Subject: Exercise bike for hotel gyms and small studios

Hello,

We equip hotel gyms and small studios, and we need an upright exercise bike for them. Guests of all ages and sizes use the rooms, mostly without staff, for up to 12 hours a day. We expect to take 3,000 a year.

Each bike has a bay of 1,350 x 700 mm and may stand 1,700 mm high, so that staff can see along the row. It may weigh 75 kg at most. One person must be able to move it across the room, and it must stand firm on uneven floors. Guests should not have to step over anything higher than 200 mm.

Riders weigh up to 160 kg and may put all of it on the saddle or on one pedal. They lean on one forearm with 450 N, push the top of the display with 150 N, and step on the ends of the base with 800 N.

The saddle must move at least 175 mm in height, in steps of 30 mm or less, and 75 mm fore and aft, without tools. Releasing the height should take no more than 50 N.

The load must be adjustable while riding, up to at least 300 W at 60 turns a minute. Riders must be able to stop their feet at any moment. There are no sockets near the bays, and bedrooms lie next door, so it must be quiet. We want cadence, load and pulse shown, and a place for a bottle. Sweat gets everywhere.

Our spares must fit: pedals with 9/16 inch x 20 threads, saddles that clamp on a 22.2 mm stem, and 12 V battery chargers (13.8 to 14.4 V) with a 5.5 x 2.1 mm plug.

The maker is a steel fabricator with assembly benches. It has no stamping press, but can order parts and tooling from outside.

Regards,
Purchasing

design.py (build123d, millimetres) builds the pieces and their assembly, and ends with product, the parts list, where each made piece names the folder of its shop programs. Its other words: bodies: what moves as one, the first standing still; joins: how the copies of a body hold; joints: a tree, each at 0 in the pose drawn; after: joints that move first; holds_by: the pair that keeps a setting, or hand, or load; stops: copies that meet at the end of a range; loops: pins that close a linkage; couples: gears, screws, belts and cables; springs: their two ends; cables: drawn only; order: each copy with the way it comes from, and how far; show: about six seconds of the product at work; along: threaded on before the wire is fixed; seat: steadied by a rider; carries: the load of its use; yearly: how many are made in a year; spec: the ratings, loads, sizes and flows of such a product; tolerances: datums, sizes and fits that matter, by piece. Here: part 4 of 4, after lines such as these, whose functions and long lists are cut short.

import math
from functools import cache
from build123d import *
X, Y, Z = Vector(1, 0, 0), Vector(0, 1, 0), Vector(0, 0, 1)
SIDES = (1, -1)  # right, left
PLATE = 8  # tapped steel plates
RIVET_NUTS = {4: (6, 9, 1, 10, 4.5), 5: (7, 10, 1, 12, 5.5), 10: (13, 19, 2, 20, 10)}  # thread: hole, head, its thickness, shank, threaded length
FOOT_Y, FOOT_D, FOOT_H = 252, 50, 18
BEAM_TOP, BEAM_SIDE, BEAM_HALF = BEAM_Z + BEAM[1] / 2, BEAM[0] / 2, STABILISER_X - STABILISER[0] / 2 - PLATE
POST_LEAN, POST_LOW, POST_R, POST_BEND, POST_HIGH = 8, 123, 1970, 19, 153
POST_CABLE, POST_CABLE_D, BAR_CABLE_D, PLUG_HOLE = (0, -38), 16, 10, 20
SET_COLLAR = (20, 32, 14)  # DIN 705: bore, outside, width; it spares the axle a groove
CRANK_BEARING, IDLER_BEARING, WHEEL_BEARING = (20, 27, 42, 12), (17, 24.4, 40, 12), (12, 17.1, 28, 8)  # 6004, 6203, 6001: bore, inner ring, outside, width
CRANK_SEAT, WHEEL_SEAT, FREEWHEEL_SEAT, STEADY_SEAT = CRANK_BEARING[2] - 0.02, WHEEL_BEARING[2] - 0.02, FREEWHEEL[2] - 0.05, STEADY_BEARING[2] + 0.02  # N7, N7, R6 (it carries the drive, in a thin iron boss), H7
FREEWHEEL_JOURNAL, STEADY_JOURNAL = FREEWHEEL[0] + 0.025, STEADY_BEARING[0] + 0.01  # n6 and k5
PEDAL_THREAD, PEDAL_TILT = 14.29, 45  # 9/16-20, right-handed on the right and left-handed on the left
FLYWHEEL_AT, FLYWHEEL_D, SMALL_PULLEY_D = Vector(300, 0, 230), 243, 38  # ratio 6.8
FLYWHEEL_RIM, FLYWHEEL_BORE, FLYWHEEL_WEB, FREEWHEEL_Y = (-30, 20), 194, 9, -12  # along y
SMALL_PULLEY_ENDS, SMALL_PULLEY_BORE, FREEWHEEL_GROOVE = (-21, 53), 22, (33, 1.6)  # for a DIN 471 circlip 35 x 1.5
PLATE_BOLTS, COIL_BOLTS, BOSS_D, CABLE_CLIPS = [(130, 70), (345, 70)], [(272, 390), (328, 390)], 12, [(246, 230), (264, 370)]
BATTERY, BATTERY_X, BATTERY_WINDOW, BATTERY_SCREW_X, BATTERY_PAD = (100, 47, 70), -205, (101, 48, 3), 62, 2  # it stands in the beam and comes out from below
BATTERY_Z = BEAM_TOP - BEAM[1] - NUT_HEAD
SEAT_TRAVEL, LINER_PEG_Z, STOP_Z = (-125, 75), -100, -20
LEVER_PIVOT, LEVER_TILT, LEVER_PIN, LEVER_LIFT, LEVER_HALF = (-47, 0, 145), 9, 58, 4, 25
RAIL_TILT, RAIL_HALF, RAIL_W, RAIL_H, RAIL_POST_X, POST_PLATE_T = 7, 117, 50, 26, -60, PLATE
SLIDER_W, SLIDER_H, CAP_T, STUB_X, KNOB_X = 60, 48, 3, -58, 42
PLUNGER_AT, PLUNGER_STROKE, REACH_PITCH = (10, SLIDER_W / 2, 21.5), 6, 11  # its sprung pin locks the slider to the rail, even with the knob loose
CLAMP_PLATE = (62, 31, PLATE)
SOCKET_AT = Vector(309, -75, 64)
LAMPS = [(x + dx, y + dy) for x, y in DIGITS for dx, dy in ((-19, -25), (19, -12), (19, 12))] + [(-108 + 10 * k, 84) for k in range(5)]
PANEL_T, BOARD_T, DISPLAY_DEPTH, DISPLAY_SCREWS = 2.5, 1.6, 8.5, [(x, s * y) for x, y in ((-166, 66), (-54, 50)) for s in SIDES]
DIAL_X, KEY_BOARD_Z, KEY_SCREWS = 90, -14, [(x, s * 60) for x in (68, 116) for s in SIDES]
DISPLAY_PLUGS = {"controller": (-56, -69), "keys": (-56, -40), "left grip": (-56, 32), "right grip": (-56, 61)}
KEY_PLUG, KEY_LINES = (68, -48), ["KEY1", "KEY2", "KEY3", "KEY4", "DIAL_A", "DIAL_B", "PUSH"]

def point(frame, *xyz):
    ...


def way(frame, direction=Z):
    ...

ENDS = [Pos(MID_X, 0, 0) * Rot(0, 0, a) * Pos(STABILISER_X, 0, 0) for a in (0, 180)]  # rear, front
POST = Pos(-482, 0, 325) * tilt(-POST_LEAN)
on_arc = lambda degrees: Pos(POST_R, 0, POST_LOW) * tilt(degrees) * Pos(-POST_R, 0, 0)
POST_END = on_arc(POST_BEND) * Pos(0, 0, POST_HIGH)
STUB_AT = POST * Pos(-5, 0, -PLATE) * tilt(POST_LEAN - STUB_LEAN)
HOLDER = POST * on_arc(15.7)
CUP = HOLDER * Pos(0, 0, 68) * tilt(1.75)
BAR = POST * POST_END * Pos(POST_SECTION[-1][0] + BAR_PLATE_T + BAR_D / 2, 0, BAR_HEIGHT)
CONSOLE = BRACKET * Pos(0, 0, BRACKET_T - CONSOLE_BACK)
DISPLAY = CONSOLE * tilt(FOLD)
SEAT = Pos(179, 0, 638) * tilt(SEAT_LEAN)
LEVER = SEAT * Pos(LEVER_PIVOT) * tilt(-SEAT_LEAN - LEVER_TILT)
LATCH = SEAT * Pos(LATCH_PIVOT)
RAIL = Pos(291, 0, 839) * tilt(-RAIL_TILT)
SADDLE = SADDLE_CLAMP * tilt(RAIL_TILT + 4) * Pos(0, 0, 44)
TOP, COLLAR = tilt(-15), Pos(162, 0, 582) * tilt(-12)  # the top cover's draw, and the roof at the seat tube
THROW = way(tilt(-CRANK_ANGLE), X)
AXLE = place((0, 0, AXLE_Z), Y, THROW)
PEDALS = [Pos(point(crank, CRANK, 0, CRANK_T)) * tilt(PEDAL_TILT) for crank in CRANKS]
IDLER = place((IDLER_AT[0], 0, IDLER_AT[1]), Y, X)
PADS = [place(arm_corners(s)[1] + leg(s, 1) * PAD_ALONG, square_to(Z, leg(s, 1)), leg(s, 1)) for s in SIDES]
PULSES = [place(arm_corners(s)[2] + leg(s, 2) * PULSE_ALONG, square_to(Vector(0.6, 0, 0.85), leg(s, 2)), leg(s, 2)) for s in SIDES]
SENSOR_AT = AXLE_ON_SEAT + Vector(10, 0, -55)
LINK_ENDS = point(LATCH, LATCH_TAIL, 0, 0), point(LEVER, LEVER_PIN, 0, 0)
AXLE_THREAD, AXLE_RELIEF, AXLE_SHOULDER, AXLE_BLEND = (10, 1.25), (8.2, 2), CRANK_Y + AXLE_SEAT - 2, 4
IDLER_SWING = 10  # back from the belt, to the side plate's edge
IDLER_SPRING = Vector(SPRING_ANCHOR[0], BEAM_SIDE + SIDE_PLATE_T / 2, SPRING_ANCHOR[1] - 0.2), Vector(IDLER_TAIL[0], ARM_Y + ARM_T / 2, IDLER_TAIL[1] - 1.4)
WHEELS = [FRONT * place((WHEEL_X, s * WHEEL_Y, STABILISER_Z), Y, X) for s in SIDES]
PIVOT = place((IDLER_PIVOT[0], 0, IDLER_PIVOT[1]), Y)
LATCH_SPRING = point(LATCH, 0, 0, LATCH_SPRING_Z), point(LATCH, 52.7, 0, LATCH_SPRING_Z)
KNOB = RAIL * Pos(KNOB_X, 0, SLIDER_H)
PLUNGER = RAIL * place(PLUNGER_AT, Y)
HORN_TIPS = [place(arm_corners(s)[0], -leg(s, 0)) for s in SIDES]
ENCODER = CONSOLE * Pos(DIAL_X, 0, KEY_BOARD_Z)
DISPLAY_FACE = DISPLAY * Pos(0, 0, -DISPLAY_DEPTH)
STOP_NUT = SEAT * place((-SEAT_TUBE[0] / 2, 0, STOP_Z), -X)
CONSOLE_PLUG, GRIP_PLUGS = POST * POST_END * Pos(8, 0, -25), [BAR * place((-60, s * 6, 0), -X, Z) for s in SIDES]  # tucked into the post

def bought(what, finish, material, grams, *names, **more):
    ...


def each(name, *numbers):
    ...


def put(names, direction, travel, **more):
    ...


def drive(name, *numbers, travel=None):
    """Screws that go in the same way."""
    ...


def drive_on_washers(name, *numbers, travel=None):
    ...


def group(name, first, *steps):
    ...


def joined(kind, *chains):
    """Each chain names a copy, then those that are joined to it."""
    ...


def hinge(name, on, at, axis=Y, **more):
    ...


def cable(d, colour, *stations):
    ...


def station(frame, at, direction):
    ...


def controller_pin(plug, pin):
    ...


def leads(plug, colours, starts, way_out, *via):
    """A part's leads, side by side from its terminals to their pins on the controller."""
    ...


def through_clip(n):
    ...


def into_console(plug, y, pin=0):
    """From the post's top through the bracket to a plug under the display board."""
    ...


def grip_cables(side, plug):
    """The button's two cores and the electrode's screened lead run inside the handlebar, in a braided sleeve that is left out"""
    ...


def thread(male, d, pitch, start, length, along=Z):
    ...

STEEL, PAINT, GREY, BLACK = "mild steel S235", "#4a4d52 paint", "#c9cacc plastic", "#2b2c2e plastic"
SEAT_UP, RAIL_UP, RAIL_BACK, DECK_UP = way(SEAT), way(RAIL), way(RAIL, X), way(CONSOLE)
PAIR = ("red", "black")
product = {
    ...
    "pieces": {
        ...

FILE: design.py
        **bought("spring lock washer M6, DIN 127 B, 6.1 x 11.8 x 1.6", "zinc steel", "zinc steel", 0.9, "Pulley lock washer", "Brake lock washer"),
        **bought("spring lock washer M8, DIN 127 B, 8.1 x 14.8 x 2", "zinc steel", "zinc steel", 1.7, "Bracket lock washer"),
        **{name: {"bought": standard} for name, standard in {
            "Lock nut M8": "ISO7040 M8", "Lock nut M6": "ISO7040 M6", "Shaft nut": "ISO7040 M12", "Socket nut": "ISO4035 M8x1", "Sensor nut": "ISO4035 M8x1", "Plunger nut": "ISO4035 M8x1",
            "Cover spring washer": "DIN137 M5", "Shroud spring washer": "DIN137 M4", "Back spring washer": "DIN137 M4",
            "Brake washer": "ISO7089 M6", "Set screw": "ISO4026 M6x8", "Latch pin": "ISO2338 6x40", "Magnet": "MAGNET 12x3", "Socket": "JACK 5.5x2.1"}.items()},
        **{f"{name} bearing {part}": {"bought": f"BEARING {size}"} for name, size in (("Crank", 6004), ("Idler", 6203), ("Flywheel", 6001)) for part in ("inner", "outer")},
        **bought("bore circlip DIN 472 42 x 1.75, groove 44.5 x 1.85", "blackened steel", "spring steel", 5.4, "Hub circlip"),
        **bought("shaft circlip DIN 471 35 x 1.5, groove 33 x 1.6", "blackened steel", "spring steel", 4, "Freewheel circlip"),

        **bought("shaft circlip DIN 471 12 x 1, groove 11.5 x 1.1", "blackened steel", "spring steel", 0.5, "Pivot circlip"),
        **bought("shaft circlip DIN 471 17 x 1, groove 16.2 x 1.1", "blackened steel", "spring steel", 0.8, "Idler circlip"),
        **{f"Rivet nut M{d}": {"bought": f"blind rivet nut M{d}, flat head, steel, drawn at its hole's size", "finish": "zinc steel", "material": "zinc steel", "grams": grams,
                               "threads": [thread(False, d, pitch, RIVET_NUTS[d][3] * Z, RIVET_NUTS[d][4], -Z)]} for d, pitch, grams in ((4, 0.7, 1.4), (5, 0.8, 2), (10, 1.5, 11))},
        **bought("serrated flange nut M10 x 1.25, class 8, DIN 6923", "zinc steel", "zinc steel", 13, "Crank nut", threads=[thread(False, *AXLE_THREAD, Vector(), 10)]),
        **bought("ribbed dust cap for a 26 bore, head 29", BLACK, "PP", 2, "Nut cap"),
        **bought("grooved pin 6 x 50, ISO 8740", "zinc steel", "steel", 11, "Lever pin"),
        **bought("one-way sprag bearing CSK35, 35 x 72 x 17, 175 N m", "steel", "steel", 150, "Freewheel outer", "Freewheel inner"),
        **bought("sealed ball bearing 6808, 40 x 52 x 7", "steel", "steel", 16, "Steady bearing outer", "Steady bearing inner"),
        **bought("set collar DIN 705 A 20 x 32 x 14", "zinc steel", "steel", 52, "Set collar", threads=[thread(False, 6, 1, Vector(SET_COLLAR[1] / 2, 0, SET_COLLAR[2] / 2), 6, -X)]),
        **bought("parallel key DIN6885 A 8 x 7 x 14, steel C45", "steel", "steel", 5, "Pulley key"),
        **bought("flanged composite bush 12 x 14 x 7, flange 20", "tin-plated steel", "mild steel strip with sintered bronze and PTFE lining", 3.35, "Idler bush"),
        **bought("hexagon weld nut DIN 929 M6", PAINT, STEEL, 3, "Stop nut", threads=[thread(False, 6, 1, Vector(), 5)]),
        **bought("self-adhesive foam pad 40 x 40 x 3, drawn squeezed", BLACK, "foam", 1, "Battery pad"),
        **bought("in-line connector pair JST SM, 4-way, 3 A", BLACK, "PA6", 2, "Console plug"),
        **bought("in-line connector pair JST SM, 3-way, 3 A", BLACK, "PA6", 1.5, "Grip plug"),
        **bought("press-fit light pipe 3 x 9.5, frosted face", "clear", "PC", 0.1, "Light pipe"),
        **{name: entry for name, finish, material, grams in (("Saddle pad", "#9a9b9e plastic", "foam", 330), ("Saddle pan", BLACK, "PP", 260), ("Saddle rail", "blackened steel", "steel", 80))
           for name, entry in bought("covered exercise saddle for 180 kg, 8 mm rails 44 apart", finish, material, grams, name).items()},
        **bought("split grommet for a 16 hole, gripping a 5 mm cable", "black rubber", "rubber", 2, "Grommet"),
        **bought("ribbed nylon cable bush 10 x 8 x 20", BLACK, "PA6", 0.6, "Cable bush"),
        **bought("self-adhesive cable clip 14 x 14", "white plastic", "PA6", 1, "Cable clip"),
        **bought("fluted levelling foot M10 x 30, base 50, 150 kg", BLACK, "steel", 50, "Foot", threads=[thread(True, 10, 1.5, FOOT_H * Z, 30)]),
        **bought("polyurethane transport wheel 65 x 24, bore 12", BLACK, "PA6", 58, "Wheel"),
        **bought("castor axle sleeve 12 x 8.2 x 25", "zinc steel", "zinc steel", 12, "Wheel sleeve"),
        **bought("ribbed belt 8 PJ 1156 (455 J)", "black rubber", "rubber", 90, "Belt"),
        **bought("spacer ring 12 x 16 x 2", "steel", "steel", 1, "Spacer ring"),
        **bought("ferrite magnet ring 194 x 176 x 22, 16 poles", "#333333 paint", "ferrite", 560, "Magnet ring"),
        **bought("wound generator stator 174 mm on its carrier, three-phase, 12 V AC 40 W at 400 rpm", "copper", "steel", 1900, "Stator"),
        **bought("eddy-current brake coil on a laminated core, 12 V 30 W", "copper", "steel", 1500, "Brake coil",
                 threads=[thread(False, 6, 1, Vector(x, s * BEAM_SIDE, z), 15, -s * Y) for x, z in COIL_BOLTS for s in SIDES]),
        **bought("sealed lead-acid battery 12 V 2.6 Ah", BLACK, "ABS", 850, "Battery"),
        **bought("reed sensor M8 x 30 with lead", BLACK, "PA6", 6, "Cadence sensor", threads=[thread(True, 8, 1, Vector(), 30)]),
        **bought("round spacer M4 x 5, bore 4.2, outside 8, nylon", "white plastic", "PA6", 0.2, "Board spacer"),
        **bought("double-ended barbed nylon pin 6 x 26", "white plastic", "PA6", 0.8, "Cover pin"),
        **{name: entry for side in ("Right", "Left") for name, entry in {  # the left spindle's thread is left-handed, as its crank is tapped
            **bought(f"strapped exercise pedal 9/16-20, {side.lower()}", "steel", "steel", 140, f"{side} spindle", threads=[thread(True, PEDAL_THREAD, 1.27, Vector(), 13, -Z)]),
            **bought(f"strapped exercise pedal 9/16-20, {side.lower()}", "#9a9b9e plastic", "PP", 330, f"{side} pedal")}.items()},
        **bought("serrated saddle clamp for a 22.2 mm post and 7 to 8 mm rails", "blackened steel", "steel", 50, "Saddle clamp", "Clamp cheek"),
        **bought("sprung index plunger M8 x 1, pin 4, stroke 6", "zinc steel", "steel", 8, "Reach plunger", threads=[thread(True, 8, 1, -4.5 * Z, 9.5)]),
        **bought("sprung index plunger M8 x 1, pin 4, stroke 6", BLACK, "steel", 7, "Reach pin"),
        **bought("foam grip tube, 3 wall, stretched over 32, cut to length", "#9a9b9e plastic", "foam", 15, "Right horn grip", "Left horn grip", "Right heel grip", "Left heel grip"),
        **bought("ribbed end plug for 32 x 2 tube, head 38", "#9a9b9e plastic", "PP", 6, "End plug"),
        **bought("self-adhesive membrane button 39 mm", GREY, "PET", 1, "Level button"),
        **bought("4-digit LED display module 0.56 inch, I2C, 5 V 0.3 W", "black plastic", "ABS", 12, "Digit display"),
        **bought("16 x 8 LED matrix module, I2C, 5 V 0.6 W", "black plastic", "ABS", 35, "Matrix display"),
        **bought("EC11 encoder with push switch, 20 detents, split knurled shaft 6 x 20, 5 V", "zinc steel", "zinc steel", 3, "Encoder body", "Encoder shaft"),
    },
    "bodies": {
        "frame": ["Beam-1"],
        "crank": ["Axle-1", "Pulley key-1", "Pulley hub-1", "Set collar-1", "Set screw-1", "Pulley-1", "Magnet-1", "Right crank-1", "Left crank-1", "Right spindle-1", "Left spindle-1", *each("Pulley bolt", 1, 2, 3, 4),
                  *each("Pulley lock washer", 1, 2, 3, 4), *each("Disc screw", *range(1, 7)), *(c for name in ("Crank bearing inner", "Crank disc", "Crank nut", "Nut cap") for c in each(name, 1, 2))],
        "right pedal": ["Right pedal-1"], "left pedal": ["Left pedal-1"],
        "small pulley": ["Small pulley-1", "Freewheel inner-1", "Freewheel circlip-1", "Steady bearing inner-1", *each("Flywheel bearing outer", 1, 2)],
        "flywheel": ["Flywheel-1", "Magnet ring-1", "Freewheel outer-1", "Steady bearing outer-1"],
        "tensioner": ["Idler arm-1", "Idler shaft-1", "Pivot circlip-1", "Idler stub-1", "Idler circlip-1", *each("Idler bearing inner", 1, 2)],
        "idler": each("Idler bearing outer", 1, 2),
        "height": ["Seat post-1", "Post stop-1", "Rivet nut M5-9", "Post plate-1", "Pivot bush-1", "Latch pin-1", "Latch spring-1", "Lever bolt-1", "Lock nut M6-2", "Rail-1", *each("Rail bolt", 1, 2), *each("Rail cap", 1, 2), *each("Cap screw", 1, 2, 5, 6)],
        "lever": ["Lever-1", "Lever pin-1"],
        "latch": ["Latch-1", "Pivot bush-2", "Link screw-1", "Lock nut M6-1"],
        "link": ["Latch link-1"],
        "reach": ["Slider-1", "Reach plunger-1", "Plunger nut-1", "Clamp plate-1", "Saddle stub-1", "Saddle clamp-1", "Saddle pan-1", "Saddle pad-1", *each("Cap screw", 3, 4, 7, 8),
                  *(c for name in ("Slider cap", "Clamp cheek", "Saddle rail") for c in each(name, 1, 2))],
        "knob": ["Knob-1", "Knob bolt-1", "Knob cap-1"],
        "reach pin": ["Reach pin-1"],
        "dial": ["Dial-1", "Encoder shaft-1"],
        "left wheel": ["Wheel-1"], "right wheel": ["Wheel-2"],
    },
    "joins": [
        *joined("weld",  # MIG
                ("Beam", *each("End plate", 1, 2), *each("Cross boss", 1, 2), "Stub plate", "Seat plate", "Battery strap"), ("Stub plate", "Front stub", "Gusset"), ("Seat plate", "Seat tube", "Upright"),
                ("End plate-1", "Top plate-1"), ("End plate-2", "Top plate-2"), ("Front stub", "Gusset", "Post flange"), ("Seat tube", "Stop nut"),
                *((f"Stabiliser-{n}", *each("End sleeve", 2 * n - 1, 2 * n), *each("Under sleeve", 2 * n - 1, 2 * n)) for n in (1, 2)),
                ("Hub plate-1", "Seat tube", "Upright", "Hub"), ("Hub plate-2", "Seat tube", "Upright", "Hub"), ("Stabiliser-1", "Cover bracket-1"), ("Stabiliser-2", "Cover bracket-2", *each("Wheel lug", 1, 2, 3, 4)),
                ("Idler arm", "Idler stub", "Idler shaft"), ("Seat post", "Post plate", "Pivot bush-1"), ("Latch", "Pivot bush-2"),
                ("Cross tube", "Bar plate", "Right arm", "Left arm"), ("Right arm", "Pad plate-1"), ("Left arm", "Pad plate-2"), ("Console bracket", *each("Bracket stay", 1, 2))),
        *joined("press", ("Hub", *each("Crank bearing outer", 1, 2)), ("Axle", "Pulley hub"), ("Flywheel", "Freewheel outer"),
                ("Small pulley", "Freewheel inner", "Steady bearing inner", *each("Flywheel bearing outer", 1, 2)), ("Side plate-1", "Idler bush-1"), ("Side plate-2", "Idler bush-2"),
                ("Display panel", *each("Light pipe", *range(1, len(LAMPS) + 1))),
                ("Idler stub", *each("Idler bearing inner", 1, 2)), ("Right crank", "Nut cap-1"), ("Left crank", "Nut cap-2"), ("Post flange", "Grommet"), ("Bar plate", "Cable bush"),
                *((f"{side} {cover}", *each("Cover pin", *pins)) for side in ("Right", "Left") for cover, pins in (("shroud", (1, 2, 3)), ("front cover", (4, 5)))),
                ("Seat tube", "Collar"), ("Seat post", "Latch pin"), ("Lever", "Lever pin"), ("Slider", "Saddle stub"), ("Knob", "Knob bolt"), ("Encoder shaft", "Dial"),
                ("Right arm", "End plug-1", "Right horn grip", "Right heel grip"), ("Left arm", "End plug-2", "Left horn grip", "Left heel grip")),
        *joined("crimp", ("Beam", *each("Rivet nut M4", *range(1, 9)), *each("Rivet nut M5", 7, 8)), ("Seat tube", *each("Rivet nut M4", 9, 10)), ("Seat post", "Rivet nut M5-9"),
                ("Stabiliser-1", *each("Rivet nut M10", 1, 2), *each("Rivet nut M5", 1, 2)), ("Cover bracket-1", "Rivet nut M5-3"),
                ("Stabiliser-2", *each("Rivet nut M10", 3, 4), *each("Rivet nut M5", 4, 5)), ("Cover bracket-2", "Rivet nut M5-6")),
        *joined("snap", ("Top cover", "Right shroud", "Left shroud"), ("Rear cover", "Right shroud", "Left shroud"), ("Cross tube", "Clamp cover"),
                ("Hub", *each("Hub circlip", 1, 2)), ("Small pulley", "Freewheel circlip"), ("Idler stub", "Idler circlip"), ("Idler shaft", "Pivot circlip"),
                ("Holder rear", *each("Holder cap", 1, 2)), ("Holder front", *each("Holder cap", 1, 2))),
        *joined("glue", ("Flywheel", "Magnet ring"), ("Battery strap", "Battery pad"), ("Display panel", "Console top", "Overlay"), ("Knob", "Knob cap"), ("Side plate-2", *each("Cable clip", 1, 2)),
                *((f"Pad plate-{n}", f"Elbow pad-{n}") for n in (1, 2)),
                *((f"Pulse top-{n}", f"Electrode-{n}", f"Level button-{n}") for n in (1, 2))),
        *joined("clamp", ("Saddle clamp", "Saddle stub"), ("Clamp cheek-1", "Saddle rail-1"), ("Clamp cheek-2", "Saddle rail-2"), ("Front post", "Holder rear", "Holder front")),
        *joined("solder", ("Display board", "Matrix display", *each("Digit display", 1, 2, 3)), ("Key board", "Encoder body")),
        *joined("rests", ("Cup", "Holder rear"), ("Sleeve", "Right front cover", "Left front cover")),
        *joined("magnet", ("Pulley", "Magnet")),
    ],

    "joints": [
        hinge("crank", "frame", AXLE.position, -Y),
        hinge("right pedal", "crank", PEDALS[0].position, holds_by="hand"),
        hinge("left pedal", "crank", PEDALS[1].position, holds_by="hand"),
        hinge("small pulley", "frame", FLYWHEEL_AT, -Y),
        hinge("flywheel", "small pulley", FLYWHEEL_AT, -Y),  # the freewheel: locked while the rider drives, it lets the flywheel run on
        hinge("tensioner", "frame", PIVOT.position, range=[0, IDLER_SWING]),  # the belt stops it at 0; with a longer belt the spring draws it up to 10 degrees further
        hinge("idler", "tensioner", IDLER.position),
        {"name": "height", "type": "slide", "on": "frame", "moves": "height", "at": SEAT.position, "axis": SEAT_UP, "range": SEAT_TRAVEL, "after": {"lever": LEVER_LIFT, "latch": 7.5},
         "holds_by": ["Latch-1", "Seat tube-1"]},
        hinge("lever", "height", LEVER.position, -Y, range=[0, LEVER_LIFT]),
        hinge("latch", "height", LATCH.position, -Y, range=[0, 8]),
        hinge("link", "latch", LINK_ENDS[0], range=[0, 8]),
        {"name": "reach", "type": "slide", "on": "height", "moves": "reach", "at": RAIL.position, "axis": RAIL_BACK, "range": [RAIL_POST_X + 26.5 - KNOB_X + CLAMP_PLATE[0] / 2, RAIL_HALF - KNOB_X - CLAMP_PLATE[0] / 2],
         "after": {"knob": 90, "reach pin": PLUNGER_STROKE}, "holds_by": ["Clamp plate-1", "Rail-1"]},
        {"name": "reach pin", "type": "slide", "on": "reach", "moves": "reach pin", "at": PLUNGER.position, "axis": way(PLUNGER), "range": [0, PLUNGER_STROKE]},
        {"name": "knob", "type": "screw", "on": "reach", "moves": "knob", "at": KNOB.position, "axis": RAIL_UP, "pitch": 1.25, "range": [0, 90]},  # a quarter turn loosens the clamp, while the reach pin still locks the slider; nothing stops the knob there
        hinge("dial", "frame", ENCODER.position, DECK_UP),
        hinge("left wheel", "frame", WHEELS[0].position),
        hinge("right wheel", "frame", WHEELS[1].position),
    ],
    "loops": [{"between": ["link", "lever"], "at": LINK_ENDS[1], "axis": Y}],
    "stops": [{"joint": "height", "at": SEAT_TRAVEL[0], "between": ["Seat post-1", "Liner-1"]}, {"joint": "height", "at": SEAT_TRAVEL[1], "between": ["Post stop-1", "Stop screw-1"]},
              {"joint": "lever", "at": LEVER_LIFT, "between": ["Lever pin-1", "Seat post-1"]},
              {"joint": "tensioner", "at": IDLER_SWING, "between": ["Idler stub-1", "Side plate-1"]},
              {"joint": "reach pin", "at": PLUNGER_STROKE, "between": ["Reach pin-1", "Reach plunger-1"]}],
    "couples": [{"follows": "small pulley", "drive": "crank", "between": ["Small pulley-1", "Pulley-1"], "belt": "Belt-1"},
                {"follows": "idler", "drive": "crank", "between": ["Idler bearing outer-1", "Pulley-1"], "belt": "Belt-1", "crossed": True}],

    "springs": [{"copy": "Idler spring-1", "from": ["frame", IDLER_SPRING[0]], "to": ["tensioner", IDLER_SPRING[1]]},
                {"copy": "Latch spring-1", "from": ["latch", LATCH_SPRING[0]], "to": ["height", LATCH_SPRING[1]]}],
    "cables": [
        *leads("battery", PAIR, [(BATTERY_X + s * 38, 0, BATTERY_Z + BATTERY[2] + 7) for s in SIDES], Z, ((-160, -26, 126), X - Y), ((-60, -48, 122), X)),  # with slack to draw it out
        *leads("stator", ("yellow", "blue", "white"), [FLYWHEEL_AT + Vector(-26, -34, 4 * k) for k in (-1, 0, 1)], -Y, *through_clip(0), ((190, -46, 200), -X)),
        *leads("coil", PAIR, [(FLYWHEEL_AT.X - 12, -39, 370 + 4 * k) for k in (-1, 1)], -Y, *through_clip(1), ((170, -46, 280), -X - Z)),
        *leads("socket", PAIR, [SOCKET_AT + Vector(2 * k, 12, 2.5) for k in (-1, 1)], Z, ((270, -66, 112), -X), ((130, -63, 130), -X)),
        *leads("sensor", PAIR, [point(SEAT, SENSOR_AT + Vector(1.5 * k, 19, 0)) for k in (-1, 1)], -Y, station(SEAT, SENSOR_AT - 16 * Z, -Z), station(SEAT, SENSOR_AT - 34 * Y - 30 * Z, -Y)),
        cable(5, "black", (controller_pin("console", 0)[0], -Y), ((-60, -42, 104), -X), ((-330, -34, 102), -X), ((-420, -38, 190), way(STUB_AT)), *(station(POST, (*POST_CABLE, z), Z) for z in (-PLATE - 2, 0)),  # supply, return, load and cadence
              *(station(POST * on_arc(POST_BEND * k / 2), (0, -30, 0), Z) for k in range(3)), *(station(CONSOLE_PLUG, (0, 0, z), Z) for z in (-13, 13)), *into_console("controller", 0)),
        cable(4, "grey", station(CONSOLE, (*KEY_PLUG, KEY_BOARD_Z - BOARD_T), -Z), station(CONSOLE, (0, KEY_PLUG[1], -26), -X), station(DISPLAY_FACE, (*DISPLAY_PLUGS["keys"], -BOARD_T), Z)),  # keys and dial
        *grip_cables(1, "right grip"), *grip_cables(-1, "left grip"),
    ],
    "order": [
        {"put": ["Beam-1"]},
        *(step for n, end in enumerate(ENDS, 1) for step in (put(f"End plate-{n}", way(end, X), 20), put(f"Top plate-{n}", way(end, X), 20))),
        put(each("Cross boss", 1, 2), Y, 120), put(["Stub plate", "Seat plate", "Battery strap"], Z, 20), put("Front stub", Z, 20), put("Gusset", X + Z, 20), put("Post flange", Z, 20), put(["Seat tube", "Upright"], Z, 20),
        put("Hub plate-1", Y, 20), put("Hub plate-2", -Y, 20), put("Hub", Y, 100), put("Stop nut", way(STOP_NUT), 20),
        put(each("Rivet nut M4", 1, 2, 3, 4), Y, 20), put(each("Rivet nut M4", *range(5, 11)), -Y, 20), put(each("Rivet nut M5", 7, 8), -Z, 20), put("Grommet", -way(POST), 20),

        put("Hub circlip-1", Y, 20), put("Hub circlip-2", -Y, 20), put(["Crank bearing outer-1", "Crank bearing inner-1"], Y, 20), put(["Crank bearing outer-2", "Crank bearing inner-2"], -Y, 20),
        put("Cadence sensor", Y, 30), put("Sensor nut", Y, 30),
        group("axle", "Axle-1", put("Pulley key", THROW, 20), put("Pulley hub", Y, 80), put("Pulley", Y, 90), *drive_on_washers("Pulley bolt", 1, 2, 3, 4), put("Magnet", -Y, 40)),
        put("@axle", Y, 160), put("Set collar", -Y, 60), put("Set screw", THROW, 15),
        put("Battery pad", -Z, 80), put("Battery", -Z, 90), put("Battery plate", -Z, 20), drive("Battery screw", 1, 2),
        put(each("Board spacer", 1, 2), -Y, 20), put("Controller", -Y, 20), drive("Controller screw", 1, 2),
        put("Side plate-2", -Y, 20), put(each("Brake washer", 3, 4), -Y, 20), *drive_on_washers("Brake bolt", 5, 6), put(each("Cable clip", 1, 2), Y, 20),
        group("small pulley", "Small pulley-1", put(["Steady bearing outer", "Steady bearing inner"], -Y, 50)),
        group("flywheel", "Flywheel-1", put("Magnet ring", -Y, 40), put(["Freewheel outer", "Freewheel inner"], -Y, 40), put("@small pulley", Y, 50), put("Freewheel circlip", -Y, 30),
              put(["Flywheel bearing outer-1", "Flywheel bearing inner-1"], Y, 20), put("Flywheel shaft", -Y, 150),
              put(["Flywheel bearing outer-2", "Flywheel bearing inner-2"], -Y, 80), put("Stator", -Y, 80), put("Spacer ring", Y, 30)),
        put("@flywheel", Y, 150), put("Shaft nut-2", -Y, 20), put("Brake coil", Z, 80), *drive_on_washers("Brake bolt", 7, 8), put("Belt", Y, 60),
        put("Side plate-1", Y, 30), put(each("Brake washer", 1, 2), Y, 20), *drive_on_washers("Brake bolt", 1, 2, 3, 4), put("Shaft nut-1", Y, 20), put("Idler bush-1", Y, 20), put("Idler bush-2", -Y, 20),
        group("idler", "Idler arm-1", put(["Idler stub", "Idler shaft"], -Y, 20), *(put([f"Idler bearing outer-{n}", f"Idler bearing inner-{n}"], -Y, 40) for n in (1, 2)), put("Idler circlip", -Y, 20)),
        put("@idler", Y, 140), put("Pivot circlip", -Y, 20), put("Idler spring", Y, 30),

        put("Front post", way(POST), 30), *({"put": each("Post bolt", n, n + 2), "path": [-30 * way(POST), 80 * s * Y]} for n, s in enumerate(SIDES, 1)),
        put("Right shroud", Y, 130), put("Right front cover", Y, 130), put(each("Cover pin", 1, 2, 3, 4, 5), -Y, 20),
        group("left shroud", "Left shroud-1", put("Socket", -Y, 30), put("Socket nut", Y, 20)),
        put("@left shroud", -Y, 130), put("Left front cover", -Y, 130), *drive_on_washers("Shroud screw", 1, 2, 3, 4, travel=45), *drive_on_washers("Shroud screw", 5, 6, 7, 8, travel=45),
        put("Rear cover", X, 200), {"put": ["Top cover-1"], "path": [way(TOP) * 15, SEAT_UP * 250]}, put("Collar", SEAT_UP, 120),
        {"put": ["Sleeve-1"], "along": "Front post-1"},
        group("rear stabiliser", "Stabiliser-1", put(["Cover bracket-1", *each("End sleeve", 1, 2)], X, 70), put(each("Under sleeve", 1, 2), -Z, 50), put(each("Rivet nut M10", 1, 2), -Z, 30), put(each("Rivet nut M5", 1, 2, 3), Z, 20), put(each("Foot", 1, 2), -Z, 40),
              put("Stabiliser cover-1", Z, 80), *drive_on_washers("Cover screw", 1, 2, 3, travel=60)),
        put("@rear stabiliser", X, 200), drive("End bolt", 1, 2, travel=160), drive("Under bolt", 1, 2, travel=55),
        group("front stabiliser", "Stabiliser-2", put(["Cover bracket-2", *each("Wheel lug", 1, 2, 3, 4), *each("End sleeve", 3, 4)], -X, 70), put(each("Under sleeve", 3, 4), -Z, 50),
              put(each("Rivet nut M10", 3, 4), -Z, 30), put(each("Rivet nut M5", 4, 5, 6), Z, 20), put(each("Foot", 3, 4), -Z, 40),
              *(step for n in (1, 2) for step in (group(f"wheel {n}", f"Wheel-{n}", put(f"Wheel sleeve-{n}", Y, 30)), put(f"@wheel {n}", -X, 70))),
              drive("Wheel bolt", 1, 2), put(each("Lock nut M8", 1, 2), Y, 20), put("Stabiliser cover-2", Z, 80), *drive_on_washers("Cover screw", 4, 5, 6, travel=60)),
        put("@front stabiliser", -X, 200), drive("End bolt", 3, 4, travel=160), drive("Under bolt", 3, 4, travel=55),
        *(step for n, side, out in ((1, "Right", Y), (2, "Left", -Y)) for step in (
            group(f"{side} crank", f"{side} crank-1", put(f"Crank disc-{n}", -out, 20), drive("Disc screw", *range(3 * n - 2, 3 * n + 1))), put(f"@{side} crank", out, 50), put(f"Crank nut-{n}", out, 25), put(f"Nut cap-{n}", out, 20),
            put([f"{side} spindle", f"{side} pedal"], out, 30))),

        *({"put": [f"Liner-{n}"], "path": [-2.5 * s * Y, SEAT_UP * 360]} for n, s in enumerate(SIDES, 1)),
        group("latch", "Latch-1", put("Pivot bush-2", Y, 40), put("Latch link", Y, 20), drive("Link screw", 1), put("Lock nut M6-1", -Y, 20), put("Latch spring", way(SEAT, X), 40)),
        {"group": "saddle", "steps": [{"put": ["Saddle pad-1", "Saddle pan-1", *each("Saddle rail", 1, 2)]}, put("Saddle clamp", -way(SADDLE), 50), put("Clamp cheek-1", Y, 30), put("Clamp cheek-2", -Y, 30)]},
        group("slider", "Slider-1", put("Saddle stub", RAIL_UP, 30)),
        {"group": "plunger", "steps": [{"put": ["Reach plunger-1", "Reach pin-1"]}, put("Plunger nut", -way(PLUNGER), 20)]},
        group("seat post", "Seat post-1", put("Post plate", RAIL_UP, 20), put("Pivot bush-1", -X, 20), put("Rivet nut M5-9", way(STOP_NUT), 20), put("@latch", -SEAT_UP, 420), put("Latch pin", Y, 50), drive("Post stop", 1),
              put("Lever", way(LEVER, X), 150), drive("Lever bolt", 1), put("Lock nut M6-2", Y, 20), put("Lever pin", Y, 60), put("Rail", RAIL_UP, 20), drive("Rail bolt", 1, 2, travel=40),
              put("Clamp plate", RAIL_BACK, 120), put("@slider", RAIL_BACK, 250), put("@plunger", way(PLUNGER), 30), put("Knob", RAIL_UP, 20), drive("Knob bolt", 1, travel=70), put("Knob cap", RAIL_UP, 20),
              *(step for n, e in enumerate(SIDES) for step in (put(f"Rail cap-{n + 1}", e * RAIL_BACK, 20), put(f"Slider cap-{n + 1}", e * RAIL_BACK, 20), drive("Cap screw", *range(4 * n + 1, 4 * n + 5))))),
        put("@seat post", SEAT_UP, 260), drive("Stop screw", 1), put("@saddle", RAIL_UP, 50),

        put("Holder rear", way(HOLDER, X), 80), put("Holder front", -way(HOLDER, X), 80), drive("Holder screw", 1, 2, travel=70), put("Holder cap-1", Y, 20), put("Holder cap-2", -Y, 20), put("Cup", way(CUP), 125),
        put("Nut plate", way(POST * POST_END), 110), drive("Nut plate screw", 1),
        group("bracket", "Console bracket-1", put(each("Bracket stay", 1, 2), -DECK_UP, 30)), put("@bracket", way(POST * POST_END), 20), *drive_on_washers("Bracket bolt", 1, 2, 3, 4),
        group("display", "Display board-1", put(["Matrix display", *each("Digit display", 1, 2, 3)], way(DISPLAY), 20), put("Display panel", way(DISPLAY), 30), drive("Board screw", 1, 2, 3, 4),
              put(each("Light pipe", *range(1, len(LAMPS) + 1)), way(DISPLAY), 15), put("Overlay", way(DISPLAY), 20)),
        group("keys", "Key board-1", put(["Encoder body", "Encoder shaft"], DECK_UP, 20), put("Keypad", DECK_UP, 40)),
        group("console", "Console top-1", put("@keys", -DECK_UP, 50), drive("Board screw", 5, 6, 7, 8), put("@display", way(DISPLAY), 30), put("Dial", DECK_UP, 30),
              put("Console bottom", -DECK_UP, 40), drive("Console screw", 1, 2, 3, 4, travel=60)),
        # The console comes with three tails. One is plugged to the post's cable; those for the grips are drawn out through the post's face, plugged, and pushed back in
        put("Console plug", way(POST * POST_END), 60), put("@console", DECK_UP, 30), drive("Mount screw", 1, 2, 3, 4), {"put": ["Back cover-1"], "path": [-8 * DECK_UP - 3 * way(CONSOLE, X), -40 * DECK_UP - 160 * way(CONSOLE, X)]}, *drive_on_washers("Back screw", 1, 2, travel=40),
        group("handlebar", "Cross tube-1", put("Bar plate", -way(BAR, X), 20),
              *(step for n, side in ((1, "Right"), (2, "Left")) for step in (put(f"{side} arm", Z + Y * (3 - 2 * n), 40), put(f"Pad plate-{n}", way(PADS[n - 1]), 20))),
              *(step for n, side in ((1, "Right"), (2, "Left")) for step in (
                  {"put": [f"{side} horn grip-1"], "along": f"{side} arm-1"}, {"put": [f"{side} heel grip-1"], "along": f"{side} arm-1"}, put(f"End plug-{n}", way(HORN_TIPS[n - 1]), 25),
                  put(f"Elbow pad-{n}", way(PADS[n - 1]), 20), put(f"Pulse top-{n}", way(PULSES[n - 1]), 40), put(f"Pulse bottom-{n}", -way(PULSES[n - 1]), 30), drive("Pulse screw", 2 * n - 1, 2 * n),
                  put([f"Electrode-{n}", f"Level button-{n}"], way(PULSES[n - 1]), 20))), put("Cable bush", -way(BAR, X), 30)),
        *({"put": [f"Grip plug-{n}"], "path": [-3 * s * Y, 60 * way(BAR, X)]} for n, s in enumerate(SIDES, 1)), put("@handlebar", way(BAR, X), 40), drive("Bar bolt", 1, 2, 3, 4), put("Clamp cover", way(BAR, X), 60),
    ],
    "show": [{"light": True, "seconds": 0.3}, {"move": {"lever": LEVER_LIFT}, "seconds": 0.3}, {"move": {"height": 50}, "seconds": 0.8}, {"move": {"lever": 0}, "seconds": 0.3},
             {"move": {"dial": -180}, "seconds": 0.5}, {"move": {"crank": 1080, "right pedal": 1080, "left pedal": 1080}, "seconds": 4, "steady": True}],
    "tolerances": {"Flywheel": {"features": [{"at": (FREEWHEEL_SEAT / 2, 0, FREEWHEEL_Y / 2), "size": "JS6"}]},
                   "Small pulley": {"features": [{"at": (FREEWHEEL_JOURNAL / 2, 0, FREEWHEEL_Y / 2), "size": "js6"},
                                                 *({"at": (WHEEL_SEAT / 2, 0, z + s * WHEEL_BEARING[3] / 2), "size": "JS7"} for z, s in zip(SMALL_PULLEY_ENDS, SIDES))]}},
    "carries": [{"on": ["Saddle pad-1"], "newtons": 1800}],
    "seat": "Saddle pad-1",
    "spec": {"size": [1220, 610, 1540], "grams": 58000, "volts": 12,
             "loads": [{"joint": "crank", "newton_metres": 54}, {"joint": "lever", "newtons": 250}, {"on": "Left spindle-1", "newtons": 1800, "way": -Z}, {"on": "Stabiliser cover-1", "newtons": 1000, "way": -Z, "at": point(ENDS[0], 20, -212, 75)},
                       {"on": "Left arm-1", "newtons": 500, "way": -Z, "at": PADS[1].position}, {"on": "Console top-1", "newtons": 200, "way": -way(DISPLAY), "at": point(DISPLAY, -180, 0, 0)}]},
}
